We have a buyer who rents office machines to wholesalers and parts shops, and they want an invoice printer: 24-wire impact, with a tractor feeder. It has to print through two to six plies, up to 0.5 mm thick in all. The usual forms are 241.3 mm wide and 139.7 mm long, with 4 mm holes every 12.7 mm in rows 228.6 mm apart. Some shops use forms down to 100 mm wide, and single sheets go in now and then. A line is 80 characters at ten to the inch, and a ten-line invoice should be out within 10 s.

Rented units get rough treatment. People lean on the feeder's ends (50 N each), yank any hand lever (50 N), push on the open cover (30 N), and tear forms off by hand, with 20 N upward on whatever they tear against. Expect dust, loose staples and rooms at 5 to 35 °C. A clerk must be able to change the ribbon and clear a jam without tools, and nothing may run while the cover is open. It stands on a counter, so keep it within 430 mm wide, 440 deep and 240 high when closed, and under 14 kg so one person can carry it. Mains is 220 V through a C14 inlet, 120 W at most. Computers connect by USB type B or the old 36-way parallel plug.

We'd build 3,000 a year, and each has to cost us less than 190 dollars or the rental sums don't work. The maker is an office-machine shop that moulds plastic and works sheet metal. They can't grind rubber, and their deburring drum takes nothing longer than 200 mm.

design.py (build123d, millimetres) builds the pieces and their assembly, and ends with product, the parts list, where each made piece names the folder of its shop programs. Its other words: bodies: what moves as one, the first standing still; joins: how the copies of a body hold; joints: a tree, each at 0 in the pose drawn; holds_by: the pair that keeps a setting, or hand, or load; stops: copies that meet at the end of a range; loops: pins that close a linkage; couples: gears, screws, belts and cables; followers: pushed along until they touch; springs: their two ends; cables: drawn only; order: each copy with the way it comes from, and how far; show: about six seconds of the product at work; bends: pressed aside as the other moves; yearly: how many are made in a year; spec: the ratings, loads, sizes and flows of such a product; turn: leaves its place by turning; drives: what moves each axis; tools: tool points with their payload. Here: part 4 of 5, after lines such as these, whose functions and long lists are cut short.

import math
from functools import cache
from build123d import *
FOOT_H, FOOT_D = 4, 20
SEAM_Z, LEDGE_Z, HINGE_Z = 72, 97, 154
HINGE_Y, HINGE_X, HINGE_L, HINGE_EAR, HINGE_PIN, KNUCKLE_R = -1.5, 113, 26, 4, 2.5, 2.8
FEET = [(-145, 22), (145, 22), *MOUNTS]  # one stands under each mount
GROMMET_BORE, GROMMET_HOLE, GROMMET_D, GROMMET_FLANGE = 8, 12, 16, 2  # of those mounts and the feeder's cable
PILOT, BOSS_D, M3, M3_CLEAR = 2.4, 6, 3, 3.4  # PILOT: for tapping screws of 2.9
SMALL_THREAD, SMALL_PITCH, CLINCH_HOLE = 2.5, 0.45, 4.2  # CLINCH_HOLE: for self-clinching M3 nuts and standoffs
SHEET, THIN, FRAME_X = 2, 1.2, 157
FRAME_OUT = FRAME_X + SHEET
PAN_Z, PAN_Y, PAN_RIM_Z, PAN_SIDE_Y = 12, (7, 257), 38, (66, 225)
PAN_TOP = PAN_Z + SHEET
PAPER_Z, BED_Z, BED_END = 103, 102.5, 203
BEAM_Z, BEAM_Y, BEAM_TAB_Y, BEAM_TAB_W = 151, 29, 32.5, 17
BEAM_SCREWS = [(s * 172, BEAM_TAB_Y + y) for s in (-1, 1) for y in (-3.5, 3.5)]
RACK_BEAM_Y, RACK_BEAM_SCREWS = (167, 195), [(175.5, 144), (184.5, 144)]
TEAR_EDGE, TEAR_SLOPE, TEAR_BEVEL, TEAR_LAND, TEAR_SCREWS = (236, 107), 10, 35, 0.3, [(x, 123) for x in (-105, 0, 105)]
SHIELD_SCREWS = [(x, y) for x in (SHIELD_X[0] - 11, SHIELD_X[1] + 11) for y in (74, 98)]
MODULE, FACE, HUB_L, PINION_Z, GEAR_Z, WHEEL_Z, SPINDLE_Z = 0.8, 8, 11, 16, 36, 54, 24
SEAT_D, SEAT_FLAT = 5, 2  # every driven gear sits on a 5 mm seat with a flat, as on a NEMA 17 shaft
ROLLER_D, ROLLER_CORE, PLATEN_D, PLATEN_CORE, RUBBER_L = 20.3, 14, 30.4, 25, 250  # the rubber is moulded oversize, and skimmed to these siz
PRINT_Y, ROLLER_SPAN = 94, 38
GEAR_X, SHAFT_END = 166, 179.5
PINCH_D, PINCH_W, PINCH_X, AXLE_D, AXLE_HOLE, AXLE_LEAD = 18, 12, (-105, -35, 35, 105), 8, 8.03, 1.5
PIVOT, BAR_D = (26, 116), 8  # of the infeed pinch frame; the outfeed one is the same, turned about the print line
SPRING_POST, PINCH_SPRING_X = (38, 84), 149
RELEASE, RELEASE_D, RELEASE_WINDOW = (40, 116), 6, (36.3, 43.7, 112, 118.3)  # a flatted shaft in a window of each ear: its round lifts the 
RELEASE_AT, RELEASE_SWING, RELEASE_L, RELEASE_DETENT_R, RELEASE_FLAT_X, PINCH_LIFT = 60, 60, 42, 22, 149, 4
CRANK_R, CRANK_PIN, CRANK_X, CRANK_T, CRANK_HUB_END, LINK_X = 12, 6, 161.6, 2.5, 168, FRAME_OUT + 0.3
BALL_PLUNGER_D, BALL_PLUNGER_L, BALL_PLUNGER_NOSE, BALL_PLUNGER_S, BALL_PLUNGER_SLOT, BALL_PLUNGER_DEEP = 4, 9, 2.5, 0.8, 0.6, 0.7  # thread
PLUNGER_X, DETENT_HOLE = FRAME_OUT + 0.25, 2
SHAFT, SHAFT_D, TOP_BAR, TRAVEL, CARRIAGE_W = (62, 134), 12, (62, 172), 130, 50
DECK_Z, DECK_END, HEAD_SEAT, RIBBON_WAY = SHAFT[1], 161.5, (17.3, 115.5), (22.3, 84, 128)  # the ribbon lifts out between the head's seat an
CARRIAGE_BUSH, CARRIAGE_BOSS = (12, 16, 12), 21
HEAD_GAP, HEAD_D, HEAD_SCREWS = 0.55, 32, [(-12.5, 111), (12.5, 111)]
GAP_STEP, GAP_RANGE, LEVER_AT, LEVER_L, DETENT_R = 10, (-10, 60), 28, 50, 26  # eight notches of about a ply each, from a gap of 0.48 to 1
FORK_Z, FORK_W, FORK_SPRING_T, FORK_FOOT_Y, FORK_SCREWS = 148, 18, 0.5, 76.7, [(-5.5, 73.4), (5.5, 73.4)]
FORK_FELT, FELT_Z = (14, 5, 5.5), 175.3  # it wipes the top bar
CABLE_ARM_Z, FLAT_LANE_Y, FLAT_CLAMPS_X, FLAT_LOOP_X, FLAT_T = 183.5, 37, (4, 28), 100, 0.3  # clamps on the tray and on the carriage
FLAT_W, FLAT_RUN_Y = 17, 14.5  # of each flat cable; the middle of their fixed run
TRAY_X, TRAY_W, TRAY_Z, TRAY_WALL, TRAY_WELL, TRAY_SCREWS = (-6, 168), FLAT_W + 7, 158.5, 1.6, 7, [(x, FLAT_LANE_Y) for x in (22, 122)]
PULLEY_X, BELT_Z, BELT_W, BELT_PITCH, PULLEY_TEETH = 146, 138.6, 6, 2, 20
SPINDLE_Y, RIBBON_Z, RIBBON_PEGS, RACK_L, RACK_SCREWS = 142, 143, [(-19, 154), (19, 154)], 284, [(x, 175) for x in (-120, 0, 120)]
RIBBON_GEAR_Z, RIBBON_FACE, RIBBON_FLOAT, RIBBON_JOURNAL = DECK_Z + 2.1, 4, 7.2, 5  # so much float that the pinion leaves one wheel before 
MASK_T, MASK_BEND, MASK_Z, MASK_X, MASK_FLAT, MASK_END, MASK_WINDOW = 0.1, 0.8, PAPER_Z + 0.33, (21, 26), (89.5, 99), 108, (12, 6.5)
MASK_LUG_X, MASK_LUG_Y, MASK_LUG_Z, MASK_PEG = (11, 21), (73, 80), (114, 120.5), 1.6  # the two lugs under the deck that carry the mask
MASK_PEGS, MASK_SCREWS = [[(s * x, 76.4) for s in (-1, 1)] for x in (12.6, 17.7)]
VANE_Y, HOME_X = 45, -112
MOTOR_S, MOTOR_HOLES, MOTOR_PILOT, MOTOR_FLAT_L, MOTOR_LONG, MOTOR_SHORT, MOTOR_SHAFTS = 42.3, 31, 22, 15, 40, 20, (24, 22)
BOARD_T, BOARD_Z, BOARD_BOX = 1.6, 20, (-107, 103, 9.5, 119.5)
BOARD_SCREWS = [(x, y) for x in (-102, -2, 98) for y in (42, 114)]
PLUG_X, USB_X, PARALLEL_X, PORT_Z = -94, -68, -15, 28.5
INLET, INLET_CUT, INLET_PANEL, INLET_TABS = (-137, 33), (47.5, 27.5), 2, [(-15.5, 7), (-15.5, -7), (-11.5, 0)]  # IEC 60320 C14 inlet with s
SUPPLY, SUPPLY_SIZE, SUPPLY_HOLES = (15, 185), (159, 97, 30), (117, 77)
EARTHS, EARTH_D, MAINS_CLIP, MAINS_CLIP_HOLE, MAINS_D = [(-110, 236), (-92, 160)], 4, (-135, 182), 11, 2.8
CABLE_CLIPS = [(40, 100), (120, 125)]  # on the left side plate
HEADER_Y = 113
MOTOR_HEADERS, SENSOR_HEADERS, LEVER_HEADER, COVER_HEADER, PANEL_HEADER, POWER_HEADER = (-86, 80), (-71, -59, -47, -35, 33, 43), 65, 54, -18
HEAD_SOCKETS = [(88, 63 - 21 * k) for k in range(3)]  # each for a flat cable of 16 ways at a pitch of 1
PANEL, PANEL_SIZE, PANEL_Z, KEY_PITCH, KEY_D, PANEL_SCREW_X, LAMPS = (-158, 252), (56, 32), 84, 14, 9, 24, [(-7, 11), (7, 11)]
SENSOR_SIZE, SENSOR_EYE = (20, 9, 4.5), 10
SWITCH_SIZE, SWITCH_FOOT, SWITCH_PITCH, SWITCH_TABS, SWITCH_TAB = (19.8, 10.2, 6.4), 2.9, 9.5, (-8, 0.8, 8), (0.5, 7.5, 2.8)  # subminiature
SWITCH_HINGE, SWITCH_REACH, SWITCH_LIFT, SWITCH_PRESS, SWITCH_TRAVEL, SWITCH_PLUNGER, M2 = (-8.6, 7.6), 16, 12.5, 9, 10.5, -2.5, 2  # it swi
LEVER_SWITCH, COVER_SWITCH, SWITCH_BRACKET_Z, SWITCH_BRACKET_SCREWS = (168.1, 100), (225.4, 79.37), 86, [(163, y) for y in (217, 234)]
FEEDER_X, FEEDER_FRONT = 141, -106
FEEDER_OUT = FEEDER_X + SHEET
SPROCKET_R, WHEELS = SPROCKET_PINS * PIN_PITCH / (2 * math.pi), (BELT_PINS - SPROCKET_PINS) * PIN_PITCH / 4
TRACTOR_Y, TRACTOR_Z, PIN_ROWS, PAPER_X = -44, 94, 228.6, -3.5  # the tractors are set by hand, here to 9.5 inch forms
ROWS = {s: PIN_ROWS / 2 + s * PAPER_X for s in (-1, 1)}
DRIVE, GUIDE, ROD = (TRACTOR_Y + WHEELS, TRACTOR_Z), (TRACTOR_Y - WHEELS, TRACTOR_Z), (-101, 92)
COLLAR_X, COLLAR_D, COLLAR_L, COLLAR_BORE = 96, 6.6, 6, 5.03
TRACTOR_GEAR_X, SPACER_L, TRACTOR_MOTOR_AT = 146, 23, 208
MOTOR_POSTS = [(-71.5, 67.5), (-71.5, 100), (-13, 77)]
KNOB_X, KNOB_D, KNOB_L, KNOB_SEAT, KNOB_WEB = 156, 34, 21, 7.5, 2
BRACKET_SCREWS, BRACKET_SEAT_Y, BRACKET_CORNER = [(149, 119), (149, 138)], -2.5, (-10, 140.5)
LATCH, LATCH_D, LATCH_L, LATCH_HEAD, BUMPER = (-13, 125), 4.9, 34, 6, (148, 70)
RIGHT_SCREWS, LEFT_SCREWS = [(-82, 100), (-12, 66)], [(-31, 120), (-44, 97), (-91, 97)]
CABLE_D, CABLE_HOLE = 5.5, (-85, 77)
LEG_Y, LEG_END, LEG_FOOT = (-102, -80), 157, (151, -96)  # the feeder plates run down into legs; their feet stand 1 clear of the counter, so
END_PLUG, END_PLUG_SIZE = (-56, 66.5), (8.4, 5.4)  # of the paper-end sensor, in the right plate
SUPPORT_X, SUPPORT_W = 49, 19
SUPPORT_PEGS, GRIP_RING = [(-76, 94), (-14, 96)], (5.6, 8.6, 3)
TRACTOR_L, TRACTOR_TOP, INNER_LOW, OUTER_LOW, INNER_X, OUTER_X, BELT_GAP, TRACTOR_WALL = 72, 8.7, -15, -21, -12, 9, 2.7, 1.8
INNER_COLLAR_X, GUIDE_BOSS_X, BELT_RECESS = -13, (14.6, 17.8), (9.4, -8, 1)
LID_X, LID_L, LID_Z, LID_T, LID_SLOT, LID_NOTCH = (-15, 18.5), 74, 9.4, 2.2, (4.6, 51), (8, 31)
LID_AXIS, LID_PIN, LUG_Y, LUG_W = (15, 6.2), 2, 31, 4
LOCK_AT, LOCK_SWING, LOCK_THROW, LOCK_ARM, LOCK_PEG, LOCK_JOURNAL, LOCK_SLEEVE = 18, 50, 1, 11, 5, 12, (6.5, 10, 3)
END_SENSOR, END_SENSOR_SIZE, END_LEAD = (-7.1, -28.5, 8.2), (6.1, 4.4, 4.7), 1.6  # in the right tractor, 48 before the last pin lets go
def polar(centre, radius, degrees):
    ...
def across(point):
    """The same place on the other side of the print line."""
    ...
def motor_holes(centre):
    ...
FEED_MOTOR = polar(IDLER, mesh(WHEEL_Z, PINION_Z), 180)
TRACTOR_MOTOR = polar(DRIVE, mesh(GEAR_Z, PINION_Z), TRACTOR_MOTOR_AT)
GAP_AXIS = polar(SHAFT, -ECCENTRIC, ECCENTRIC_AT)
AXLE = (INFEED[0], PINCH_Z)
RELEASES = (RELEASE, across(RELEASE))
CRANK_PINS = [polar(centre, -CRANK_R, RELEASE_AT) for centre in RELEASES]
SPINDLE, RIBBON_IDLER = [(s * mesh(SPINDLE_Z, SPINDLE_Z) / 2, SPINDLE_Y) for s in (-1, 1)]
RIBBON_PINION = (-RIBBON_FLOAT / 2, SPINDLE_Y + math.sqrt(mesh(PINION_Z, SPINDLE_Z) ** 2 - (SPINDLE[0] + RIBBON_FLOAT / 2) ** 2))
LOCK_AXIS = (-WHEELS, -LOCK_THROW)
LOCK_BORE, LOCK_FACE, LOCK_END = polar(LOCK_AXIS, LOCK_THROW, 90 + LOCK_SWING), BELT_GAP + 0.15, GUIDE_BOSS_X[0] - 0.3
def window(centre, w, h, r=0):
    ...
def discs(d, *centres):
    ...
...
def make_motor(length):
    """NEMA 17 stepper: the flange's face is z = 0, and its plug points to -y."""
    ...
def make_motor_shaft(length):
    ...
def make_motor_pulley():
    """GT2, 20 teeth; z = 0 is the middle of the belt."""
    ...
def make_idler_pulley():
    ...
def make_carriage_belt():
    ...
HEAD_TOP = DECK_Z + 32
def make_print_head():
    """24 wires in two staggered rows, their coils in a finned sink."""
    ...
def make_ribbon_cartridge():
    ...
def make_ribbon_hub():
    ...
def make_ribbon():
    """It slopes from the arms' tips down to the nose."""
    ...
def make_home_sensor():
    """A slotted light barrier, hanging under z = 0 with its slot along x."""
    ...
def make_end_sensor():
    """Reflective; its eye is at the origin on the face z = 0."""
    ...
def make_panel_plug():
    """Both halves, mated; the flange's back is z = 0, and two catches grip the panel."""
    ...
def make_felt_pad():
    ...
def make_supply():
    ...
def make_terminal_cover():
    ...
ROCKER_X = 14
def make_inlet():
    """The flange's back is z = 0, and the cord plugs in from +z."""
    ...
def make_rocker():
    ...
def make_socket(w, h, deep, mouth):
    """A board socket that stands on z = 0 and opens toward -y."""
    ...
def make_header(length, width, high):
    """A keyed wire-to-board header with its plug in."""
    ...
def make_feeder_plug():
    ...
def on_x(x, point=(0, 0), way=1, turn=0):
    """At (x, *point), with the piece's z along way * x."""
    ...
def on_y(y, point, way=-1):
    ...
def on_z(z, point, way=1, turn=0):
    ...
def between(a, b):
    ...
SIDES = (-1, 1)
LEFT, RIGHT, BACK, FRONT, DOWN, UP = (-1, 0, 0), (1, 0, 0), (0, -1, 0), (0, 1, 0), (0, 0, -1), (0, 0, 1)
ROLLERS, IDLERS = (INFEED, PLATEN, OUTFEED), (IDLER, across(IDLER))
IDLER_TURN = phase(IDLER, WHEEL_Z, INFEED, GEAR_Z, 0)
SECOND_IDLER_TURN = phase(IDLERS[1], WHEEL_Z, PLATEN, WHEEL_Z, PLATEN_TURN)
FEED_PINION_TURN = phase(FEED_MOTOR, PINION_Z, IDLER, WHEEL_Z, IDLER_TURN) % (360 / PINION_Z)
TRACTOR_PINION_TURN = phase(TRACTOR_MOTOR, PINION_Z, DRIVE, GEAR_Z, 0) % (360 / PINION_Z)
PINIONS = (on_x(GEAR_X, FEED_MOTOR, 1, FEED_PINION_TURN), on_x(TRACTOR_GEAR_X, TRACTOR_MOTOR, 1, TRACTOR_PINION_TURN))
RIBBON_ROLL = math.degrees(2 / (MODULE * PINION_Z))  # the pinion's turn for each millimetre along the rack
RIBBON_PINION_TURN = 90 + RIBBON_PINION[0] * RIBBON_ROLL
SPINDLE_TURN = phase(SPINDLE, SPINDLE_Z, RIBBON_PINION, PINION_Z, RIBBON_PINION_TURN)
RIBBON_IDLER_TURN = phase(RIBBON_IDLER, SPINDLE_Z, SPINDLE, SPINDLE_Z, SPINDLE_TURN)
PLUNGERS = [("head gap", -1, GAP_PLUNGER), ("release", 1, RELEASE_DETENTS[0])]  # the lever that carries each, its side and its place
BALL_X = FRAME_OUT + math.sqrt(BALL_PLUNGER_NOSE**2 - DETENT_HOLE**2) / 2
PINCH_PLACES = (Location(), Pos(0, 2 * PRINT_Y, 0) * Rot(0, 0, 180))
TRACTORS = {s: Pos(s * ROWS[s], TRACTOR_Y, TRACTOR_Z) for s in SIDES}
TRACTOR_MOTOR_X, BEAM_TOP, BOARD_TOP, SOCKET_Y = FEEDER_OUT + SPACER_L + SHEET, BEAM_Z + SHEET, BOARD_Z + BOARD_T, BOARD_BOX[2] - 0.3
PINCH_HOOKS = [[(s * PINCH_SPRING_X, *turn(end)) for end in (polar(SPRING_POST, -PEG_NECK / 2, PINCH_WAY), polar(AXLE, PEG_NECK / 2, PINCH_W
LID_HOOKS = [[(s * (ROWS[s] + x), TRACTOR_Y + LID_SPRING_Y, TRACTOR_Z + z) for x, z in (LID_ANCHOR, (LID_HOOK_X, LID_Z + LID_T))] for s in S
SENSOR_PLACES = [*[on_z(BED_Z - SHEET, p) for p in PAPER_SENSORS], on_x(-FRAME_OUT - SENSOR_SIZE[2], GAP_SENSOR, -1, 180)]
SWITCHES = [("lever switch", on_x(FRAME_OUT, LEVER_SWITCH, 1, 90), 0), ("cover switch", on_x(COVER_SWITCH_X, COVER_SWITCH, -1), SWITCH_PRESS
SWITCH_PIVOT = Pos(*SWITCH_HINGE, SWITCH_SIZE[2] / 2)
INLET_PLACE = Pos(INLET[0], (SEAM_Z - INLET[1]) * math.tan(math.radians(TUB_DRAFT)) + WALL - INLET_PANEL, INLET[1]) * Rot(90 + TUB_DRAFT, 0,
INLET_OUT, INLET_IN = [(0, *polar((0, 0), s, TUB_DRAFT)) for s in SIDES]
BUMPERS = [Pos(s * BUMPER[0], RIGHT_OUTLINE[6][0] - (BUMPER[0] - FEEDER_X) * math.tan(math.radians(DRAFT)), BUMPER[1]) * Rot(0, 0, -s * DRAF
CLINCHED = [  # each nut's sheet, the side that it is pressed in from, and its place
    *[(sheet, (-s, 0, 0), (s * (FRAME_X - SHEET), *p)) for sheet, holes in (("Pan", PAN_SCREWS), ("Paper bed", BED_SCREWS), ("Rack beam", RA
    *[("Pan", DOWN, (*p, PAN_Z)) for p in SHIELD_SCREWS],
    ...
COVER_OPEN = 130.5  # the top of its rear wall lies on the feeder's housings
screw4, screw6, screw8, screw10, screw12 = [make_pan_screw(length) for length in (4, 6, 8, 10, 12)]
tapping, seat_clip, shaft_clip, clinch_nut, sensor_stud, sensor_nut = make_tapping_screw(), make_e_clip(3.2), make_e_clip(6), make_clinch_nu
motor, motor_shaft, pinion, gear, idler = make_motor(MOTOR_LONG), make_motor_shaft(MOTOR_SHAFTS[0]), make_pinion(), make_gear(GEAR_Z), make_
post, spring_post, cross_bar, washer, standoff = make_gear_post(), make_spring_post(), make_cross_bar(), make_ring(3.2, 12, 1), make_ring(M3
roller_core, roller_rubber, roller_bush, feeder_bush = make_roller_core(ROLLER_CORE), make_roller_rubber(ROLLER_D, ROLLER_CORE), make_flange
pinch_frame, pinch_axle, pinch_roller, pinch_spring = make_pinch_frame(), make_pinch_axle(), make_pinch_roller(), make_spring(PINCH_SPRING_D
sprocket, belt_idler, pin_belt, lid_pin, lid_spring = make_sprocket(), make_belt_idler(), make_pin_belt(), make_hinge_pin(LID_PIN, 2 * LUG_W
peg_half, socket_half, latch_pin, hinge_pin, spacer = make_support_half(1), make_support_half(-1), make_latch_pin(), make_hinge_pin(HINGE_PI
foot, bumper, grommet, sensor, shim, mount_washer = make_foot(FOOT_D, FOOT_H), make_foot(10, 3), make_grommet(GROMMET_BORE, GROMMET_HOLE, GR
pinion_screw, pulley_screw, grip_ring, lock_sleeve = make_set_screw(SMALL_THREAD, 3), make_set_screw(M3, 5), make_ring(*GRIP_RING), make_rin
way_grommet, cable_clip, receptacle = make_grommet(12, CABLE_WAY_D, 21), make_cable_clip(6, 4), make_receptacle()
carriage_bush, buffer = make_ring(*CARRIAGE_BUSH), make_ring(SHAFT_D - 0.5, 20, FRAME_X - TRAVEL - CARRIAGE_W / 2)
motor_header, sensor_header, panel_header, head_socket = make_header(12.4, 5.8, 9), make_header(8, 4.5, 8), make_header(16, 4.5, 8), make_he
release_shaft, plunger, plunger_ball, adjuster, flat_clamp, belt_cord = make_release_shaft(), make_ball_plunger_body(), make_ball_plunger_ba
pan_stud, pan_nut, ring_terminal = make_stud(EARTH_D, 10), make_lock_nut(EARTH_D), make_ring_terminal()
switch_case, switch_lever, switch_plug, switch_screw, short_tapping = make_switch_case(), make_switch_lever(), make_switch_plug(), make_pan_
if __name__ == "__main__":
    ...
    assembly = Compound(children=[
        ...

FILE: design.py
        *[on_x(GEAR_X, p, 1, turn) * idler for p, turn in zip(IDLERS, (IDLER_TURN, SECOND_IDLER_TURN))],  # Idler gear
        *[place * pinion for place in PINIONS],  # Pinion
        *[place * on_y(SEAT_FLAT + 3, (0, PINION_SCREW_Z), 1) * pinion_screw for place in PINIONS],  # Pinion screw
        *[on_x(x + HUB_L + 0.12, p) * seat_clip for x, p in (*[(GEAR_X, p) for p in ROLLERS], (TRACTOR_GEAR_X, DRIVE))],  # Gear clip
        *[place * post for place in (*[on_x(FRAME_OUT, p) for p in IDLERS], on_z(BEAM_Z, (PULLEY_X, BEAM_Y), -1))],  # Gear post
        *[place * Pos(0, 0, POST_GROOVE + 0.02) * seat_clip for place in (*[on_x(FRAME_OUT, p) for p in IDLERS], on_z(BEAM_Z, (PULLEY_X, BEAM_Y), -1))],  # Post clip
        *[place * washer for place in (*[on_x(FRAME_X, p, -1) for p in IDLERS], on_z(BEAM_TOP, (PULLEY_X, BEAM_Y)))],  # Post washer
        *[place * screw6 for place in (*[on_x(FRAME_X - 1, p, -1) for p in IDLERS], on_z(BEAM_TOP + 1, (PULLEY_X, BEAM_Y)))],  # Post screw
        on_x(FRAME_X, FEED_MOTOR) * motor,  # Feed motor-1
        on_x(FRAME_X, FEED_MOTOR, 1, FEED_PINION_TURN) * motor_shaft,  # Feed motor shaft-1
        *[on_x(FRAME_OUT, p) * screw6 for p in motor_holes(FEED_MOTOR)],  # Feed motor screw
        *[place * pinch_frame for place in PINCH_PLACES],  # Pinch frame
        *[place * on_x(0, AXLE) * pinch_axle for place in PINCH_PLACES],  # Pinch axle
        *[place * on_x(s * (AXLE_CLIP + 0.02), AXLE, s) * shaft_clip for place in PINCH_PLACES for s in SIDES],  # Axle clip
        *[on_x(x, p) * pinch_roller for p in (AXLE, across(AXLE)) for x in PINCH_X],  # Pinch roller
        *[on_x(s * FRAME_X, p, -s) * spring_post for s in SIDES for p in (SPRING_POST, across(SPRING_POST))],  # Spring post
        *[between(*ends) * pinch_spring for ends in PINCH_HOOKS],  # Pinch spring
        *[on_x(0, p) * release_shaft for p in RELEASES],  # Release shaft
        Location() * make_release_crank(),  # Release crank-1
        Location() * make_release_lever(),  # Release lever-1
        Location() * make_release_link(),  # Release link-1
        *[on_x(CRANK_CLIP + 0.02, p) * seat_clip for p in RELEASES],  # Release clip
        *[on_x(s * PLUNGER_X, p, -s) * plunger for _, s, p in PLUNGERS],  # Detent plunger
        *[on_x(s * (BALL_X + BALL_PLUNGER_S - BALL_PLUNGER_NOSE / 2), p, -s) * plunger_ball for _, s, p in PLUNGERS],  # Detent ball
        Location() * make_rack_beam(),  # Rack beam-1
        Location() * make_ribbon_rack(),  # Ribbon rack-1
        *[on_z(DECK_Z + 2, p) * screw6 for p in RACK_SCREWS],  # Rack screw
        Location() * make_tear_bar(),  # Tear bar-1
        *[on_y(RACK_BEAM_Y[1] + THIN, p, 1) * screw6 for p in TEAR_SCREWS],  # Tear bar screw
        on_x(0, SHAFT) * make_carriage_shaft(),  # Carriage shaft-1
        Location() * make_eccentric(),  # Eccentric-1
        Location() * make_gap_lever(),  # Gap lever-1
        *[on_x(s * (GAP_CLIP + 0.02), SHAFT, s) * shaft_clip for s in SIDES],  # Shaft clip
        *[on_x(s * FRAME_X, SHAFT, -s) * buffer for s in SIDES],  # Carriage buffer
        Location() * make_carriage(),  # Carriage-1
        *[on_x(s * CARRIAGE_W / 2, SHAFT, -s) * carriage_bush for s in SIDES],  # Carriage bush
        on_x(-6, SHAFT) * make_ring(SHAFT_D, CARRIAGE_BUSH[1] - 1, 12),  # Oil felt-1
        Location() * make_print_head(),  # Print head-1
        *[on_z(DECK_Z + 3, p) * tapping for p in HEAD_SCREWS],  # Head screw
        Location() * make_fork_slider(),  # Fork slider-1
        on_z(FELT_Z, (0, TOP_BAR[0])) * make_felt_pad(),  # Fork felt-1
        Location() * make_fork_spring(),  # Fork spring-1
        Location() * make_cable_arm(),  # Cable arm-1
        *[on_z(FORK_Z + FORK_SPRING_T + THIN, p) * tapping for p in FORK_SCREWS],  # Fork screw
        Location() * make_ribbon_mask(),  # Ribbon mask-1
        *[on_z(MASK_LUG_Z[1] + MASK_T, p) * short_tapping for p in MASK_SCREWS],  # Mask screw
        on_z(RIBBON_GEAR_Z, RIBBON_PINION, 1, RIBBON_PINION_TURN) * make_ribbon_gear(PINION_Z),  # Ribbon pinion-1
        on_z(RIBBON_GEAR_Z, RIBBON_IDLER, 1, RIBBON_IDLER_TURN) * make_ribbon_gear(SPINDLE_Z),  # Ribbon idler-1
        on_z(RIBBON_GEAR_Z, SPINDLE, 1, SPINDLE_TURN) * make_ribbon_gear(SPINDLE_Z, blade=True),  # Ribbon spindle-1
        Location() * make_ribbon_cartridge(),  # Ribbon cartridge-1
        on_z(RIBBON_Z, SPINDLE, 1, SPINDLE_TURN) * make_ribbon_hub(),  # Ribbon hub-1
        Location() * make_ribbon(),  # Ribbon-1
        Location() * make_carriage_beam(),  # Carriage beam-1
        *[on_z(BEAM_TOP, p) * screw6 for p in BEAM_SCREWS],  # Beam screw
        on_z(BEAM_TOP, (-PULLEY_X, BEAM_Y), -1, 180) * motor,  # Carriage motor-1
        on_z(BEAM_TOP, (-PULLEY_X, BEAM_Y), -1, 180) * motor_shaft,  # Carriage motor shaft-1
        *[on_z(BEAM_Z, p, -1) * screw6 for p in motor_holes((-PULLEY_X, BEAM_Y))],  # Carriage motor screw
        on_z(BELT_Z, (-PULLEY_X, BEAM_Y)) * make_motor_pulley(),  # Motor pulley-1
        *[place * pulley_screw for place in (on_y(BEAM_Y - SEAT_FLAT - 5, (-PULLEY_X, BELT_Z - 8)), on_x(SEAT_D / 2 + 5 - PULLEY_X, (BEAM_Y, BELT_Z - 8)))],  # Pulley screw
        on_z(BELT_Z, (PULLEY_X, BEAM_Y)) * make_idler_pulley(),  # Idler pulley-1
        *[on_z(BELT_Z + s * 4.4, (PULLEY_X, BEAM_Y), s) * shim for s in SIDES],  # Idler shim
        on_z(BELT_Z, (0, BEAM_Y)) * make_carriage_belt(),  # Carriage belt-1
        on_z(BEAM_Z, (HOME_X, VANE_Y)) * make_home_sensor(),  # Home sensor-1
        on_z(BEAM_Z - 1.8, HOME_SCREW, -1) * screw6,  # Home sensor screw-1
        Location() * make_cable_tray(),  # Cable tray-1
        *[on_z(BEAM_TOP + TRAY_WALL, p) * screw6 for p in TRAY_SCREWS],  # Tray screw
        *[on_z(z, (x, FLAT_LANE_Y), 1, 90) * flat_clamp for x, z in zip(FLAT_CLAMPS_X, (TRAY_Z, CABLE_ARM_Z))],  # Flat cable clamp
        *[place * sensor for place in SENSOR_PLACES],  # Light sensor
        on_x(-FRAME_OUT - SENSOR_SIZE[2], GAP_SENSOR_SCREW, -1) * screw8,  # Sensor screw-1
        *[on_z(BED_Z, p, -1) * sensor_stud for p in SENSOR_STUDS],  # Sensor stud
        *[on_z(BED_Z - SHEET - SENSOR_SIZE[2], p, -1) * sensor_nut for p in SENSOR_STUDS],  # Sensor nut
        Location() * make_switch_bracket(),  # Switch bracket-1
        *[on_z(SWITCH_BRACKET_Z - SHEET, p, -1) * tapping for p in SWITCH_BRACKET_SCREWS],  # Switch bracket screw
        *[place * switch_case for _, place, _ in SWITCHES],  # Microswitch
        *[place * SWITCH_PIVOT * Rot(0, 0, -pressed) * switch_lever for _, place, pressed in SWITCHES],  # Microswitch lever
        *[place * Pos(s * SWITCH_PITCH / 2, 0, SWITCH_SIZE[2]) * switch_screw for _, place, _ in SWITCHES for s in SIDES],  # Switch screw
        *[place * switch_plug for _, place, _ in SWITCHES],  # Switch plug
        on_z(PAN_TOP, SUPPLY) * make_supply(),  # Power supply-1
        on_z(PAN_TOP, SUPPLY) * make_terminal_cover(),  # Terminal cover-1
        *[on_z(PAN_Z, p, -1) * screw4 for p in SUPPLY_SCREWS],  # Supply screw
        INLET_PLACE * make_inlet(),  # Mains inlet-1
        INLET_PLACE * make_rocker(),  # Mains rocker-1
        *[INLET_PLACE * Pos(*p, -24) * receptacle for p in INLET_TABS],  # Receptacle
        *[on_z(PAN_Z, p) * pan_stud for p in EARTHS],  # Earth stud
        *[on_z(PAN_TOP, p, 1, turn) * ring_terminal for p, turn in zip(EARTHS, (0, 180))],  # Earth terminal
        *[on_z(PAN_TOP + 0.8, p) * pan_nut for p in EARTHS],  # Earth nut
        on_z(PAN_Z, CLIP_STUD) * pan_stud,  # Clip stud-1
        on_z(PAN_TOP, MAINS_CLIP) * make_p_clip(),  # Mains clip-1
        on_z(PAN_TOP + 2.4, CLIP_STUD) * pan_nut,  # Clip nut-1
        *[on_z(PAN_Z, p) * standoff for p in BOARD_SCREWS],  # Standoff
        Pos(0, 0, BOARD_Z) * make_logic_board(),  # Logic board-1
        *[on_z(BOARD_TOP, p) * screw6 for p in BOARD_SCREWS],  # Board screw
        on_z(BOARD_TOP, (PLUG_X, SOCKET_Y)) * make_socket(14, 2 * (PORT_Z - BOARD_TOP), 13, discs(9.5)),  # Feeder socket-1
        on_z(BOARD_TOP, (USB_X, SOCKET_Y)) * make_socket(12, 11, 16, window((0, 0), 8.5, 7.8, 1) - window((0, 0), 5.6, 3.2)),  # USB socket-1
        on_z(BOARD_TOP, (PARALLEL_X, SOCKET_Y)) * make_socket(61, 2 * (PORT_Z - BOARD_TOP), 15, window((0, 0), 46, 9, 2) - window((0, 0), 40, 2.5)),  # Parallel socket-1
        *[on_z(BOARD_TOP, (x, HEADER_Y)) * motor_header for x in MOTOR_HEADERS],  # Motor header
        *[on_z(BOARD_TOP, (x, HEADER_Y)) * sensor_header for x in SENSOR_HEADERS],  # Sensor header
        on_z(BOARD_TOP, (LEVER_HEADER, HEADER_Y)) * make_header(6, 4.5, 8),  # Lever header-1
        on_z(BOARD_TOP, (COVER_HEADER, HEADER_Y)) * make_header(10, 5.8, 9),  # Cover header-1
        *[place * panel_header for place in (on_z(BOARD_TOP, (PANEL_HEADER, HEADER_Y)), on_z(PANEL_Z, PANEL_PLUG, -1))],  # Panel header
        on_z(BOARD_TOP, (POWER_HEADER, HEADER_Y)) * make_header(8, 8.5, 14),  # Power header-1
        *[on_z(BOARD_TOP, p, 1, 90) * head_socket for p in HEAD_SOCKETS],  # Head cable socket
        Location() * make_shield(),  # Shield-1
        *[on_z(PAN_TOP + SHEET, p) * screw6 for p in SHIELD_SCREWS],  # Shield screw
        Location() * make_keypad(),  # Keypad-1
        Pos(0, 0, PANEL_Z) * make_panel_board(),  # Panel board-1
        *[on_z(PANEL_Z, p, -1) * tapping for p in PANEL_SCREWS],  # Panel screw
        Location() * make_bracket(-1),  # Left bracket-1
        Location() * make_bracket(1),  # Right bracket-1
        *[on_y(BRACKET_SEAT_Y, p) * screw12 for p in BRACKET_HOLES],  # Bracket screw
        *[on_x(s * FEEDER_OUT, LATCH, s) * latch_pin for s in SIDES],  # Latch pin
        *[on_x(s * FEEDER_X, LATCH, -s) * screw6 for s in SIDES],  # Latch screw
        Location() * make_feeder_plate(-1),  # Left feeder plate-1
        Location() * make_feeder_plate(1),  # Right feeder plate-1
        *[on_x(s * FEEDER_X, DRIVE, s) * feeder_bush for s in SIDES],  # Feeder bush
        on_x(0, DRIVE) * make_drive_shaft(),  # Drive shaft-1
        on_x(0, GUIDE) * make_guide_shaft(),  # Guide shaft-1
        on_x(0, ROD) * make_paper_rod(),  # Paper rod-1
        on_x(COLLAR_X, ROD) * make_rod_collar(),  # Rod collar-1
        *[on_x(s * FEEDER_OUT, p, s) * screw6 for s in SIDES for p in (GUIDE, ROD)],  # Rod screw
        *[Pos(s * SUPPORT_X, 0, 0) * peg_half for s in SIDES],  # Support peg half
        *[Pos(s * SUPPORT_X, 0, 0) * socket_half for s in SIDES],  # Support socket half
        *[on_x(s * SUPPORT_X - GRIP_RING[2] / 2, GUIDE) * grip_ring for s in SIDES],  # Grip ring
        TRACTORS[-1] * make_tractor_inner(-1),  # Left tractor inner plate-1
        TRACTORS[1] * make_tractor_inner(1),  # Right tractor inner plate-1
        TRACTORS[-1] * make_tractor_outer(-1),  # Left tractor outer plate-1
        TRACTORS[1] * make_tractor_outer(1),  # Right tractor outer plate-1
        TRACTORS[-1] * make_tractor_lid(-1),  # Left tractor lid-1
        TRACTORS[1] * make_tractor_lid(1),  # Right tractor lid-1
        TRACTORS[-1] * make_lock_lever(-1),  # Left lock lever-1
        TRACTORS[1] * make_lock_lever(1),  # Right lock lever-1
        *[TRACTORS[s] * on_x(s * LOCK_FACE, LOCK_BORE, s) * lock_sleeve for s in SIDES],  # Lock sleeve
        *[TRACTORS[s] * on_x(0, (WHEELS, 0)) * sprocket for s in SIDES],  # Sprocket
        *[TRACTORS[s] * on_x(0, (-WHEELS, 0)) * belt_idler for s in SIDES],  # Belt idler
        *[TRACTORS[s] * on_x(0) * pin_belt for s in SIDES],  # Pin belt
        *[TRACTORS[s] * on_x(0) * belt_cord for s in SIDES],  # Belt cord
        *[TRACTORS[s] * on_x(-s * BELT_GAP, (0, 0), -s) * tapping for s in SIDES],  # Tractor screw
        *[TRACTORS[s] * on_y(end * (LUG_Y + LUG_W), (s * LID_AXIS[0], LID_AXIS[1]), -end) * lid_pin for s in SIDES for end in SIDES],  # Lid pin
        *[between(*ends) * lid_spring for ends in LID_HOOKS],  # Lid spring
        TRACTORS[1] * Pos(*END_SENSOR) * make_end_sensor(),  # Paper end sensor-1
        on_x(FEEDER_X, END_PLUG, -1) * make_panel_plug(),  # Paper end plug-1
        on_x(TRACTOR_MOTOR_X, TRACTOR_MOTOR, -1, -90) * make_motor(MOTOR_SHORT),  # Tractor motor-1
        on_x(TRACTOR_MOTOR_X, TRACTOR_MOTOR, -1, TRACTOR_PINION_TURN) * make_motor_shaft(MOTOR_SHAFTS[1]),  # Tractor motor shaft-1
        *[on_x(FEEDER_X, p) * spacer for p in MOTOR_POSTS],  # Motor spacer
        Location() * make_motor_plate(),  # Motor plate-1
        *[on_x(TRACTOR_MOTOR_X, p) * screw6 for p in MOTOR_POSTS],  # Motor plate screw
        *[on_x(TRACTOR_MOTOR_X - SHEET, p, -1) * screw6 for p in motor_holes(TRACTOR_MOTOR)],  # Tractor motor screw
        on_x(FEEDER_X, CABLE_HOLE) * grommet,  # Cable grommet-1
        on_x(FEEDER_OUT + GROMMET_FLANGE, CABLE_HOLE) * make_cable_tie(),  # Cable tie-1
        Location() * make_left_housing(),  # Left housing-1
        Location() * make_right_housing(),  # Right housing-1
        *[on_x(s * FEEDER_X, p, -s) * tapping for s, holes in zip(SIDES, (LEFT_SCREWS, RIGHT_SCREWS)) for p in holes],  # Housing screw
        *[place * bumper for place in BUMPERS],  # Bumper
        *[on_z(FOOT_H, (s * LEG_FOOT[0], LEG_FOOT[1])) * bumper for s in SIDES],  # Leg foot
        on_x(-KNOB_X, DRIVE, -1) * make_knob(),  # Knob-1
        on_x(-KNOB_X - KNOB_SEAT - KNOB_WEB, DRIVE, -1) * make_pan_screw(6, SMALL_THREAD),  # Knob screw-1
        on_y(SOCKET_Y, (PLUG_X, PORT_Z)) * make_feeder_plug(),  # Feeder plug-1
    ])


# The product

def copies(name, last, first=1):
    return [f"{name}-{k}" for k in range(first, last + 1)]


def made(material, finish, *names, **more):
    return {name: {"folder": name.lower().replace(" ", "_"), "material": material, "finish": finish, **more} for name in names}


def bought(what, *names, **more):
    return {name: {"bought": what, **more} for name in names}


def tapped(*holes):
    return [{"male": False, "d": M3, "pitch": 0.5, "from": a, "to": b} for a, b in holes]

def stepper(name, length, torque, grams):
    what = f"hybrid stepper motor with plug, NEMA 17, 42 x {length}, D shaft 5, {torque} N m"
    return {**bought(what, name, material="laminated steel", finish="black paint", grams=grams, threads=tapped(*[((*p, 0), (*p, -4.5)) for p in motor_holes((0, 0))])),
            **bought(what, name + " shaft", material="stainless steel 303", finish="ground steel", grams=4)}


def hinge(name, on, at, axis=(1, 0, 0), **more):
    return {"name": name, "type": "hinge", "on": on, "moves": name, "at": at, "axis": axis, **more}


def slide(name, at, axis, travel, **more):
    return {"name": name, "type": "slide", "on": "frame", "moves": name, "at": at, "axis": axis, "range": travel, **more}


def gears(follows, drive, follower, driver, ratio):
    return {"follows": follows, "drive": drive, "ratio": ratio, "between": [follower, driver]}


def put(names, way=None, travel=30, **more):
    return {"put": [names] if isinstance(names, str) else names, **({"from": way, "travel": travel} if way else {}), **more}


def group(name, *steps):
    return {"group": name, "steps": list(steps)}


def clinch(sheet):
    """The steps that press a sheet's nuts in."""
    ways = {}
    for k, (host, way, _) in enumerate(CLINCHED, 1):
        if host == sheet:
            ways.setdefault(way, []).append(f"Clinch nut-{k}")
    return [put(f"{sheet}-1"), *[put(nuts, way, 6) for way, nuts in ways.items()]]


def pinion_steps(k, way, turn):
    return put(f"Pinion-{k}", way), put(f"Pinion screw-{k}", (0, *polar((0, 0), 1, turn + 90)), 8)


def cable(d, finish, *through):
    """A point is (x, y, z) and may end in its direction; it lies on the frame unless it starts with a body."""
    points = [p if isinstance(p[0], str) else ("frame", *p) for p in through]
    return {"d": d, "finish": finish, "through": [[p[0], p[1:4], *p[4:]] for p in points]}


def terminal(k, way):
    """The supply's terminals, from the front: L, N, earth, -V, -V, +V, +V."""
    return (SUPPLY[0] - SUPPLY_SIZE[0] / 2 + 2, SUPPLY[1] + (3 - k) * 9.5, PAN_TOP + 18, way)


def inlet_tab(k):
    return (*(INLET_PLACE * Pos(*INLET_TABS[k], -42)).position, INLET_IN)


def clipped(k):
    y, z = CABLE_CLIPS[k]
    return [(-FRAME_OUT - 3, y, z + dz, DOWN) for dz in (7, -7)]


def switch_plug_end(k, way):
    return (*(SWITCHES[k][1] * Pos(0, -SWITCH_FOOT - 12.5, SWITCH_SIZE[2] / 2)).position, way)


def mains_core(k, finish, *end):
    """From its tab, clear of the pan's rim, in a slack bow that lets the mechanism be lifted out, and through the clip on the pan; the earth has the most slack."""
    (dx, dz), bow, (x, y) = polar((0, 0), 1.6, 90 + 120 * k), 5 * (k == 2), MAINS_CLIP
    lead = [(-143 + dx, 80, 35 + dz), (-122 + dx + bow, 112, 29 + dz + bow), (-147 + dx, 146, 24 + dz + bow), *[(x + dx, y + dy, PAN_TOP + 4.2 + dz, FRONT) for dy in (-7, 7)]]
    return cable(MAINS_D, finish, inlet_tab(k), *lead, *end)


def flat_cable(k):
    """From the head through the carriage's clamp, round the rolling loop, along the tray and through its clamp, back along the beam, and down the right side plate."""
    d, y, run_y, (fixed, moving), socket = (k - 1) * FLAT_T, FLAT_LANE_Y, FLAT_RUN_Y, FLAT_CLAMPS_X, HEAD_SOCKETS[k]
    high, floor, low = CABLE_ARM_Z + 1.5 + d, TRAY_Z + 0.5 - d, BEAM_TOP + 1.5 - d
    radius = (high - floor) / 2
    return cable(FLAT_T, "white plastic", ("carriage", 0, PRINT_Y + 3 * (k - 1), HEAD_TOP + 4, UP), ("carriage", 4, 78, high + 2, BACK), ("carriage", 13, 50, high), *[("carriage", moving + dx, y, high, RIGHT) for dx in (-7, 7)],
                 (FLAT_LOOP_X, y, high, RIGHT), (FLAT_LOOP_X + radius, y, floor + radius, DOWN), *[(x, y, floor, LEFT) for x in (FLAT_LOOP_X, fixed + 22)], *[(fixed + dx, y, floor + 1, LEFT) for dx in (7, -7)],
                 (-17, 26, low + 2, BACK), (-6, run_y, low, RIGHT), (164, run_y, low, RIGHT), (168 - d, run_y, BEAM_Z, DOWN), (163 - d, run_y, 135, DOWN), (163 - d, run_y, 34, DOWN), (152, 16, 25 + d, LEFT), (116, 20, 27 + d), (socket[0] + 8, socket[1], 37, LEFT), (*socket, BOARD_TOP + 6, DOWN))


def paper_end_lead():
    """It hangs in a bow that lets the tractor slide right across."""
    x, y, z = (TRACTORS[1] * Pos(*END_SENSOR)).position
    return cable(END_LEAD, "black rubber", *[("right tractor", x, y, height, DOWN) for height in (z - END_SENSOR_SIZE[2], TRACTOR_Z + INNER_LOW - 2)], (x + 2, -62, 50), (x + 9, -42, 38, FRONT), (x + 12, -33, 52, UP), (x + 14, -48, 65), (FEEDER_X - 11, *END_PLUG, RIGHT))


def into_header(x, high, rise=12):
    return (x, HEADER_Y, BOARD_TOP + high + rise, DOWN), (x, HEADER_Y, BOARD_TOP + high, DOWN)


WHITE, DARK, BLACK = "#f4f4f6 plastic", "#4c4c58 plastic", "#222328 plastic"
HANDS = [(1, -1, "left", "Left"), (2, 1, "right", "Right")]
SUPPORT_OUT = {s: ROWS[s] + INNER_COLLAR_X - SUPPORT_X - SUPPORT_W / 2 for s in SIDES}
TRACTOR_RANGE = {s: [SUPPORT_W - INNER_COLLAR_X - ROWS[s], FEEDER_X - LID_X[1] - ROWS[s]] for s in SIDES}
LINE_FEED, FORM_FEED = 25.4 / 6, 139.7
FEEDER_CORD = [(PLUG_X, SOCKET_Y - 32, PORT_Z, BACK), (-109, -58, 26), (-110, -81, 25), (-95, -102, 25), (-70, -113, 25), (-42, -113, 25), (5, -97, 24), (56, -82, 32), (96, -78, 52), (FEEDER_X - 5, *CABLE_HOLE, RIGHT), (FEEDER_OUT + 4, *CABLE_HOLE, RIGHT)]  # from the plug through the grommet
BOARD_SOCKETS = ["Feeder socket-1", "USB socket-1", "Parallel socket-1", *copies("Motor header", 2), *copies("Sensor header", len(SENSOR_HEADERS)), "Lever header-1", "Cover header-1", "Panel header-1", "Power header-1", *copies("Head cable socket", 3)]


def paper_at(length):
    """The turns of the tractors and the rollers that feed so much paper."""
    return {"tractor shaft": math.degrees(length / SPROCKET_R), "feed": math.degrees(2 * length / ROLLER_D)}


def tractor_steps(k, s, Hand):
    out, inward = (s, 0, 0), (-s, 0, 0)
    return group(f"tractor {k}", put(f"{Hand} tractor inner plate-1"), put([f"Sprocket-{k}", f"Belt idler-{k}", *["Paper end sensor-1"] * (s > 0)], out), put(f"@pin belt {k}", out), put(f"@lock {k}", out),
                 put(f"{Hand} tractor outer plate-1", out), put(f"Tractor screw-{k}", inward), put(f"{Hand} tractor lid-1", UP), put(f"Lid pin-{2 * k - 1}", BACK, 12), put(f"Lid pin-{2 * k}", FRONT, 12), put(f"Lid spring-{k}", out))


def pinch_steps(k):
    return group(f"pinch set {k}", put(f"Pinch frame-{k}"), put(copies("Pinch roller", 4 * k, 4 * k - 3), UP), put(f"Pinch axle-{k}", RIGHT, 320), put(copies("Axle clip", 2 * k, 2 * k - 1), DOWN, 12), put(f"Cross bar-{k}", RIGHT, 320))


product = {
    "name": "Automatic invoice printer with tractor feeder",
    "yearly": 3000,
    "pieces": {
        **made("ABS V0", WHITE, "Base tub", "Middle shell", "Top cover", "Left housing", "Right housing"),
        **made("acetal (POM)", WHITE, "Knob"),
        **made("ABS V0", BLACK, "Inlet guide", "Cable tray"),
        **made("ABS", DARK, "Support peg half", "Support socket half"),
        **made("PA6-GF30", BLACK, "Left bracket", "Right bracket", "Carriage"),
        **made("PA6-GF30", DARK, *[f"{Hand} tractor {part}" for Hand in ("Left", "Right") for part in ("inner plate", "outer plate", "lid")]),
        **made("acetal (POM)", BLACK, "Left lock lever", "Right lock lever", "Sprocket", "Belt idler"),
        **made("acetal (POM)", "white plastic", "Roller gear", "Platen gear", "Pinch roller", "Eccentric", "Ribbon spindle", "Release crank", "Fork slider"),
        **made("acetal (POM)", "#3c6fc0 plastic", "Gap lever", "Release lever"),
        **made("PA6", "#e6dfc8 plastic", "Idler gear", "Ribbon rack", "Ribbon idler"),
        **made("acetal (POM)", BLACK, "Ribbon pinion"),
        **made("brass C360", "brass", "Pinion", "Gap adjuster"),
        **made("TPU", "black rubber", "Pin belt"),
        **made("rubber NBR", "black rubber", "Feed roller rubber", "Platen rubber"),
        **made("silicone", "grey rubber", "Keypad"),
        **made("galvanised steel DX51D", "zinc steel", "Pan", "Left side plate", "Right side plate", "Paper bed", "Carriage beam", "Rack beam", "Shield", "Pinch frame", "Left feeder plate", "Right feeder plate", "Motor plate", "Release link", "Cable arm", "Switch bracket"),
        **made("stainless steel 430", "stainless steel", "Tear bar"),
        **made("stainless spring steel 301", "stainless steel", "Ribbon mask", flexible=True),
        **made("phosphor bronze", "bronze", "Fork spring", flexible=True),
        **made("free-cutting steel 11SMnPb30", "nickel", "Drive shaft", "Guide shaft", "Paper rod", "Rod collar", "Cross bar", "Feed roller core", "Platen core", "Gear post", "Spring post", "Pinch axle", "Release shaft"),
        **made("free-cutting steel 11SMnPb30", "blackened steel", "Latch pin"),
        **made("hardened shaft steel", "ground steel", "Carriage shaft"),
        **made("stainless steel 304", "stainless steel", "Pinch spring"),
        **made("spring steel", "steel", "Lid spring"),
        **made("FR4", "green plastic", "Logic board", "Panel board"),
        # Machine screws and set screws are bought with a locking patch, which their names leave out
        **bought("ISO7045 M3x4", "Supply screw"),  # the supply takes no more than 2 of screw
        **bought("ISO7045 M3x6", "Frame screw", "Bar screw", "Post screw", "Feed motor screw", "Rack screw", "Beam screw", "Carriage motor screw", "Home sensor screw", "Shield screw", "Board screw", "Rod screw", "Latch screw", "Tractor motor screw", "Motor plate screw", "Tray screw", "Tear bar screw"),
        **bought("ISO7045 M2x8", "Switch screw"),
        **bought("ISO7045 M3x8", "Sensor screw"),
        **bought("ISO7045 M2.5x6", "Knob screw"),
        **bought("ISO7045 M3x10", "Adjuster screw"),
        **bought("ISO7045 M3x12", "Bracket screw", finish="blackened steel"),
        **bought("TAPPING 2.9x9.5", "Case screw", "Mount screw", "Guide screw", "Head screw", "Panel screw", "Tractor screw", "Fork screw", "Housing screw", "Switch bracket screw"),
        **bought("TAPPING 2.9x6.5", "Mask screw"),
        **bought("ISO4026 M3x5", "Pulley screw"),
        **bought("ISO4026 M2.5x3", "Pinion screw"),
        **bought("CLINCH M3", "Clinch nut"),
        **bought("STUD M3x12", "Sensor stud"),
        **bought("ISO10511 M3", "Sensor nut"),
        **bought("STUD M4x10", "Earth stud", "Clip stud"),
        **bought("ISO10511 M4", "Earth nut", "Clip nut"),
        **bought("shim 5 x 7 x 1", "Idler shim", material="steel", finish="steel"),
        **bought("large washer 3.2 x 12 x 1", "Post washer", material="steel", finish="zinc steel"),
        **bought("shoulder washer 3.4 x 16 x 1.2, shoulder 8 x 2", "Mount washer", material="pa66", finish="white plastic"),
        **bought("solid hinge pin 2.5 x 26, knurled at one end", "Hinge pin", material="steel", finish="zinc steel"),
        **bought("solid hinge pin 2 x 8, knurled at one end", "Lid pin", material="steel", finish="blackened steel"),
        **bought("ball plunger M4 x 9, slot, steel, 4 to 9 N", "Detent plunger", material="mild steel", finish="blackened steel", grams=0.67, threads=[{"male": True, "d": BALL_PLUNGER_D, "pitch": 0.7, "from": (0, 0, -BALL_PLUNGER_L), "to": (0, 0, 0)}]),
        **bought("ball plunger M4 x 9, slot, steel, 4 to 9 N", "Detent ball", material="hardened steel", finish="hardened steel", grams=0.064),
        **bought("aramid cord 0.3", "Belt cord", material="aramid", finish="#c9b24a fabric", grams=0.05, flexible=True),
        **bought("DIN6799 3.2", "Gear clip", "Post clip", "Release clip"),
        **bought("DIN6799 6", "Shaft clip", "Axle clip"),
        **bought("STANDOFF M3x8", "Standoff"),
        **bought("FOOT 20x4", "Foot"),
        **bought("FOOT 10x3", "Bumper", "Leg foot"),
        **bought("STANDOFF M3x25", "Motor spacer"),
        **bought("rubber grommet, bore 8, hole 12, panel 2", "Rubber mount", "Cable grommet", material="rubber", finish="black rubber", flexible=True),
        **bought("rubber grommet, bore 12, hole 16, panel 2", "Frame grommet", material="rubber", finish="black rubber", flexible=True),
        **bought("cable tie 2.5 x 100, nylon, 80 N", "Cable tie", material="pa66", finish="white plastic", grams=0.3, flexible=True),
        **bought("self-adhesive cable clip, 6 x 4", "Cable clip", material="pa66", finish="white plastic"),
        **bought("nylon P-clip 6 mm, 10 wide, M4, black", "Mains clip", material="pa6", finish="black plastic", grams=0.65, flexible=True),
        **bought("self-adhesive flat cable clamp, 19 wide", "Flat cable clamp", material="pa66", finish="white plastic"),
        **bought("rubber ring 5 x 8 x 3", "Grip ring", material="rubber", finish="black rubber"),  # stretched onto the guide shaft
        **bought("rubber sleeve 6.5 x 10 x 3", "Lock sleeve", material="rubber", finish="black rubber"),
        **bought("rubber buffer washer 11.5 x 20 x 2", "Carriage buffer", material="rubber", finish="black rubber"),
        **bought("oiled felt ring 12 x 15 x 12", "Oil felt", material="felt", finish="grey felt"),
        **bought("oiled felt pad 14 x 5 x 5.5", "Fork felt", material="felt", finish="grey felt"),
        **bought("oil-soaked bronze flange bush ISO 2795, 8 x 12 x 8", "Roller bush", material="sintered bronze", finish="bronze"),
        **bought("oil-soaked bronze flange bush ISO 2795, 5 x 9 x 5", "Feeder bush", material="sintered bronze", finish="bronze"),
        **bought("sintered bronze bush 12 x 16 x 12", "Carriage bush", material="sintered bronze", finish="bronze"),
        **stepper("Feed motor", MOTOR_LONG, 0.42, 276), **stepper("Carriage motor", MOTOR_LONG, 0.42, 276), **stepper("Tractor motor", MOTOR_SHORT, 0.14, 136),
        **bought("GT2 toothed pulley with two set screws, 20 teeth, bore 5", "Motor pulley", material="aluminium 6061", finish="aluminium", grams=6, threads=tapped(((0, -2, -8), (0, -8, -8)), ((2.5, 0, -8), (8, 0, -8)))),
        **bought("idler pulley GT2, 20 teeth, 6 mm belt, on ball bearings, bore 5", "Idler pulley", material="aluminium 6061", finish="aluminium", grams=5),
        **bought("timing belt GT2, 6 wide, endless, 624 long, 312 teeth", "Carriage belt", material="rubber", finish="black rubber", grams=5, flexible=True),
        **bought("24-wire impact print head 24 V 45 W with thermistor", "Print head", material="die-cast aluminium", finish="aluminium", grams=130),
        **bought("ribbon cartridge, endless 8 mm inked nylon, wound one way", "Ribbon cartridge", material="ABS", finish="black plastic", grams=28),
        **bought("ribbon cartridge, endless 8 mm inked nylon, wound one way", "Ribbon hub", material="acetal", finish="blue plastic", grams=1),
        **bought("ribbon cartridge, endless 8 mm inked nylon, wound one way", "Ribbon", material="fabric", finish="black fabric", grams=0.1, flexible=True),
        **bought("reflective photo sensor 5 V with plug", "Light sensor", material="pc", finish="black plastic", grams=1.5),
        **bought("slotted photo sensor 5 V with plug", "Home sensor", material="pc", finish="black plastic", grams=1),
        **bought("miniature reflective photo sensor 5 V, 6.1 x 4.4, with a three-core lead", "Paper end sensor", material="pc", finish="black plastic", grams=0.3),
        **bought("JST SM snap-in panel connector and plug, 3 ways, 3 A", "Paper end plug", material="pa66", finish="black plastic", grams=1),
        **bought("subminiature microswitch with lever, 20 x 10, gold contacts 0.1 A, tab 2.8", "Microswitch", material="pbt", finish="black plastic", grams=1.6),
        **bought("subminiature microswitch with lever, 20 x 10, gold contacts 0.1 A, tab 2.8", "Microswitch lever", material="stainless steel 301", finish="stainless steel", grams=0.15),
        **bought("three-way receptacle housing with crimp contacts for tabs 2.8 x 0.5", "Switch plug", material="pa66", finish="white plastic", grams=1),
        **bought("enclosed power supply with terminal cover, 24 V 150 W, 6.5 A, 159 x 97 x 30", "Power supply", material="aluminium", finish="aluminium", grams=480, threads=tapped(*[((x - SUPPLY[0], y - SUPPLY[1], 0), (x - SUPPLY[0], y - SUPPLY[1], 3)) for x, y in SUPPLY_SCREWS])),
        **bought("enclosed power supply with terminal cover, 24 V 150 W, 6.5 A, 159 x 97 x 30", "Terminal cover", material="pc", finish="clear", grams=2),
        **bought("insulated crimp receptacle 4.8 x 0.8, 1.5 mm2", "Receptacle", material="pa66", finish="red plastic", grams=0.8),
        **bought("mains entry module IEC 60320 C14 with 3.15 A fuse and two-pole switch, prewired, 250 V 10 A, snap-in, 2 mm", "Mains inlet", material="pa6", finish="black plastic", grams=28),
        **bought("mains entry module IEC 60320 C14 with 3.15 A fuse and two-pole switch, prewired, 250 V 10 A, snap-in, 2 mm", "Mains rocker", material="pc", finish="black plastic", grams=1.5),
        **bought("ring terminal M4, toothed, 1.5 mm2", "Earth terminal", material="copper", finish="tin", grams=0.8),
        **bought("mini-DIN board socket, 8 pins, 2 A", "Feeder socket", material="pbt", finish="black plastic", grams=4),
        **bought("mini-DIN plug, 8 pins, 2 A, moulded on its cable", "Feeder plug", material="pvc", finish=WHITE, grams=8),
        **bought("USB type B board socket", "USB socket", material="brass", finish="nickel", grams=4),
        **bought("parallel port board socket, 36 ways", "Parallel socket", material="pbt", finish="black plastic", grams=14),
        **bought("JST XH header and plug, 4 ways, 3 A", "Motor header", material="pa6", finish="white plastic", grams=0.6),
        **bought("JST PH header and plug, 3 ways, 2 A", "Sensor header", material="pa6", finish="white plastic", grams=0.3),
        **bought("JST PH header and plug, 2 ways, 2 A", "Lever header", material="pa6", finish="white plastic", grams=0.2),
        **bought("JST XH header and plug, 3 ways, 3 A", "Cover header", material="pa6", finish="white plastic", grams=0.5),
        **bought("JST PH header and plug, 7 ways, 2 A", "Panel header", material="pa6", finish="white plastic", grams=0.6),
        **bought("JST VH header and plug, 2 ways, 10 A", "Power header", material="pa6", finish="white plastic", grams=1),
        **bought("flat cable socket, 16 ways, pitch 1, 1 A a way", "Head cable socket", material="pa6", finish="black plastic", grams=0.8),
    },
    "bodies": {
        "frame": ["Base tub-1"],
        "cover": ["Top cover-1"],
        "mains switch": ["Mains rocker-1"],
        "head gap": ["Carriage shaft-1", "Eccentric-1", "Gap lever-1", "Detent plunger-1", *copies("Shaft clip", 2), *copies("Carriage buffer", 2)],
        "carriage": ["Carriage-1", *copies("Carriage bush", 2), "Oil felt-1", "Print head-1", *copies("Head screw", 2), "Ribbon cartridge-1", "Ribbon-1", "Ribbon mask-1", *copies("Mask screw", 2), "Fork slider-1", "Fork felt-1", "Fork spring-1", "Cable arm-1", *copies("Fork screw", 2), "Flat cable clamp-2"],
        "ribbon spindle": ["Ribbon spindle-1", "Ribbon hub-1"],
        "ribbon idler": ["Ribbon idler-1"],
        "ribbon pinion": ["Ribbon pinion-1"],
        "release": ["Release shaft-2", "Release lever-1", "Release clip-2", "Detent plunger-2"],
        "release crank": ["Release shaft-1", "Release crank-1", "Release clip-1"],
        "release link": ["Release link-1"],
        **{f"{lever} ball": [f"Detent ball-{k}"] for k, (lever, _, _) in enumerate(PLUNGERS, 1)},
        **{name: [f"Microswitch lever-{k}"] for k, (name, _, _) in enumerate(SWITCHES, 1)},
        "carriage rotor": ["Carriage motor shaft-1", "Motor pulley-1", *copies("Pulley screw", 2)],
        "idler pulley": ["Idler pulley-1"],
        "feed": ["Feed roller core-1", "Feed roller rubber-1", "Roller gear-1", "Gear clip-1"],
        "platen": ["Platen core-1", "Platen rubber-1", "Platen gear-1", "Gear clip-2"],
        "outfeed": ["Feed roller core-2", "Feed roller rubber-2", "Roller gear-2", "Gear clip-3"],
        **{f"idler gear {k}": [f"Idler gear-{k}"] for k in (1, 2)},
        "feed rotor": ["Feed motor shaft-1", "Pinion-1", "Pinion screw-1"],
        **{f"pinch frame {k}": [f"Pinch frame-{k}", f"Pinch axle-{k}", *copies("Axle clip", 2 * k, 2 * k - 1)] for k in (1, 2)},
        **{f"pinch roller {k}": [f"Pinch roller-{k}"] for k in range(1, 9)},
        "tractor shaft": ["Drive shaft-1", "Roller gear-3", "Gear clip-4", "Knob-1", "Knob screw-1"],
        "tractor rotor": ["Tractor motor shaft-1", "Pinion-2", "Pinion screw-2"],
        **{name: members for k, s, hand_, Hand in HANDS for name, members in (
            (f"{hand_} support", [f"Support peg half-{k}", f"Support socket half-{k}", f"Grip ring-{k}"]),
            (f"{hand_} tractor", [f"{Hand} tractor inner plate-1", f"{Hand} tractor outer plate-1", f"Tractor screw-{k}", f"Pin belt-{k}", f"Belt cord-{k}", *copies("Lid pin", 2 * k, 2 * k - 1), *["Paper end sensor-1"] * (s > 0)]),
            (f"{hand_} lid", [f"{Hand} tractor lid-1"]), (f"{hand_} lock", [f"{Hand} lock lever-1", f"Lock sleeve-{k}"]), (f"{hand_} sprocket", [f"Sprocket-{k}"]), (f"{hand_} belt idler", [f"Belt idler-{k}"]))},
    },
    "joins": [
        *[[c, "Middle shell-1", "press"] for c in copies("Hinge pin", 2)],
        *[[c, "Base tub-1", "glue"] for c in copies("Foot", len(FEET))], *[[f"Mount washer-{k}", f"Rubber mount-{k}", "press"] for k in range(1, 5)],
        *[[f"Clinch nut-{k}", f"{sheet}-1", "press"] for k, (sheet, _, _) in enumerate(CLINCHED, 1)],
        *[[c, "Pan-1", "press"] for c in (*copies("Standoff", 6), *copies("Earth stud", 2), "Clip stud-1")], *[[c, "Paper bed-1", "press"] for c in copies("Sensor stud", 4)], *[[c, "Right feeder plate-1", "press"] for c in copies("Motor spacer", 3)],
        ["Mains inlet-1", "Base tub-1", "snap"], *[[c, "Mains inlet-1", "press"] for c in copies("Receptacle", 3)], ["Feeder plug-1", "Feeder socket-1", "press"],
        *[[f"Switch plug-{k}", f"Microswitch-{k}", "press"] for k in (1, 2)], ["Paper end plug-1", "Right feeder plate-1", "snap"], ["Paper end sensor-1", "Right tractor inner plate-1", "glue"],
        *[[c, "Left side plate-1", "glue"] for c in copies("Cable clip", 2)], ["Flat cable clamp-1", "Cable tray-1", "glue"], ["Flat cable clamp-2", "Cable arm-1", "glue"],
        *[[c, "Logic board-1", "solder"] for c in BOARD_SOCKETS],
        ["Panel header-2", "Panel board-1", "solder"],
        *[[c, f"{Hand} side plate-1", "press"] for k, s, _, Hand in HANDS for c in (*copies("Roller bush", 3 * k, 3 * k - 2), *copies("Spring post", 2 * k, 2 * k - 1))],
        *[[f"Feed roller rubber-{k}", f"Feed roller core-{k}", "overmould"] for k in (1, 2)], ["Platen rubber-1", "Platen core-1", "overmould"], *[[f"Pin belt-{k}", f"Belt cord-{k}", "overmould"] for k in (1, 2)],
        ["Rod collar-1", "Paper rod-1", "glue"], ["Ribbon cartridge-1", "Carriage-1", "snap"], ["Fork slider-1", "Carriage-1", "press"], ["Fork felt-1", "Fork slider-1", "press"],
        *[[c, "Carriage-1", "glue"] for c in copies("Carriage bush", 2)],  # the bushes are set in oil-tolerant retaining adhesive, on a mandrel
        *[[c, "Carriage shaft-1", "press"] for c in copies("Carriage buffer", 2)],
        *[join for k, s, _, Hand in HANDS for join in (
            [f"Feeder bush-{k}", f"{Hand} feeder plate-1", "press"], [f"Bumper-{k}", f"{Hand} housing-1", "glue"], [f"Leg foot-{k}", f"{Hand} feeder plate-1", "glue"], [f"Support peg half-{k}", f"Support socket half-{k}", "glue"], [f"Lock sleeve-{k}", f"{Hand} lock lever-1", "press"],
            *[[c, f"{Hand} tractor outer plate-1", "press"] for c in copies("Lid pin", 2 * k, 2 * k - 1)])],
    ],
    "joints": [
        hinge("cover", "frame", (0, HINGE_Y, HINGE_Z), range=[0, COVER_OPEN], holds_by="hand"),
        hinge("mains switch", "frame", tuple((INLET_PLACE * Pos(ROCKER_X, 0, 2)).position), range=[-18, 0], holds_by=["Mains rocker-1", "Mains inlet-1"]),
        hinge("head gap", "frame", (0, *GAP_AXIS), range=GAP_RANGE, holds_by=["Detent ball-1", "Left side plate-1"]),
        {"name": "carriage", "type": "turn-slide", "on": "head gap", "moves": "carriage", "at": (0, *SHAFT), "axis": RIGHT, "range": {"slide": [-TRAVEL, TRAVEL], "turn": [-GAP_RANGE[1] - 1, 1 - GAP_RANGE[0]]}},
        hinge("ribbon spindle", "carriage", (*SPINDLE, DECK_Z), UP),
        hinge("ribbon idler", "carriage", (*RIBBON_IDLER, DECK_Z), UP),
        {"name": "ribbon pinion", "type": "turn-slide", "on": "carriage", "moves": "ribbon pinion", "at": (*RIBBON_PINION, DECK_Z), "axis": RIGHT, "about": UP, "range": {"slide": [0, RIBBON_FLOAT], "turn": [s * round((TRAVEL + RIBBON_FLOAT) * RIBBON_ROLL) for s in SIDES]}, "holds_by": "load"},
        hinge("release", "frame", (0, *RELEASES[1]), range=[0, RELEASE_SWING], holds_by=["Detent ball-2", "Right side plate-1"]),
        hinge("release crank", "frame", (0, *RELEASE)),
        hinge("release link", "release", (LINK_X, *CRANK_PINS[1])),
        *[slide(f"{lever} ball", (s * BALL_X, *p), (s, 0, 0), [0, BALL_PLUNGER_S - 0.05], on=lever) for lever, s, p in PLUNGERS],
        *[hinge(name, "frame", tuple((place * SWITCH_PIVOT).position), axis, range=[-pressed, SWITCH_TRAVEL - pressed]) for (name, place, pressed), axis in zip(SWITCHES, (LEFT, RIGHT))],
        hinge("carriage rotor", "frame", (-PULLEY_X, BEAM_Y, BELT_Z), UP),
        hinge("idler pulley", "frame", (PULLEY_X, BEAM_Y, BELT_Z), UP),
        *[hinge(name, "frame", (0, *p), LEFT) for name, p in zip(("feed", "platen", "outfeed"), ROLLERS)],
        *[hinge(name, "frame", (GEAR_X, *p), LEFT) for name, p in zip(("idler gear 1", "idler gear 2", "feed rotor"), (*IDLERS, FEED_MOTOR))],
        hinge("pinch frame 1", "frame", (0, *PIVOT), RIGHT, range=[0, PINCH_LIFT]),
        hinge("pinch frame 2", "frame", (0, *across(PIVOT)), LEFT, range=[0, PINCH_LIFT]),
        *[hinge(f"pinch roller {4 * k + j + 1}", f"pinch frame {k + 1}", (x, *p)) for k, p in enumerate((AXLE, across(AXLE))) for j, x in enumerate(PINCH_X)],
        hinge("tractor shaft", "frame", (0, *DRIVE), LEFT),
        hinge("tractor rotor", "frame", (TRACTOR_GEAR_X, *TRACTOR_MOTOR), LEFT),
        *[joint for k, s, hand_, Hand in HANDS for joint in (
            slide(f"{hand_} support", (s * SUPPORT_X, *GUIDE), (s, 0, 0), [SUPPORT_W - 2 * SUPPORT_X, SUPPORT_OUT[s]], holds_by=[f"Grip ring-{k}", "Guide shaft-1"]),
            slide(f"{hand_} tractor", (s * ROWS[s], *GUIDE), (s, 0, 0), TRACTOR_RANGE[s], holds_by=[f"Lock sleeve-{k}", "Guide shaft-1"], after={f"{hand_} lock": LOCK_SWING, f"{hand_} support": SUPPORT_W / 2 - SUPPORT_X}),
            hinge(f"{hand_} lid", f"{hand_} tractor", (s * (ROWS[s] + LID_AXIS[0]), TRACTOR_Y, TRACTOR_Z + LID_AXIS[1]), (0, s, 0), range=[0, 90]),
            hinge(f"{hand_} lock", f"{hand_} tractor", (s * (ROWS[s] + OUTER_X), TRACTOR_Y + LOCK_AXIS[0], TRACTOR_Z + LOCK_AXIS[1]), LEFT, range=[0, LOCK_SWING], holds_by=[f"Lock sleeve-{k}", "Guide shaft-1"]),
            hinge(f"{hand_} sprocket", f"{hand_} tractor", (s * ROWS[s], *DRIVE), LEFT),
            hinge(f"{hand_} belt idler", f"{hand_} tractor", (s * ROWS[s], *GUIDE), LEFT))],
    ],
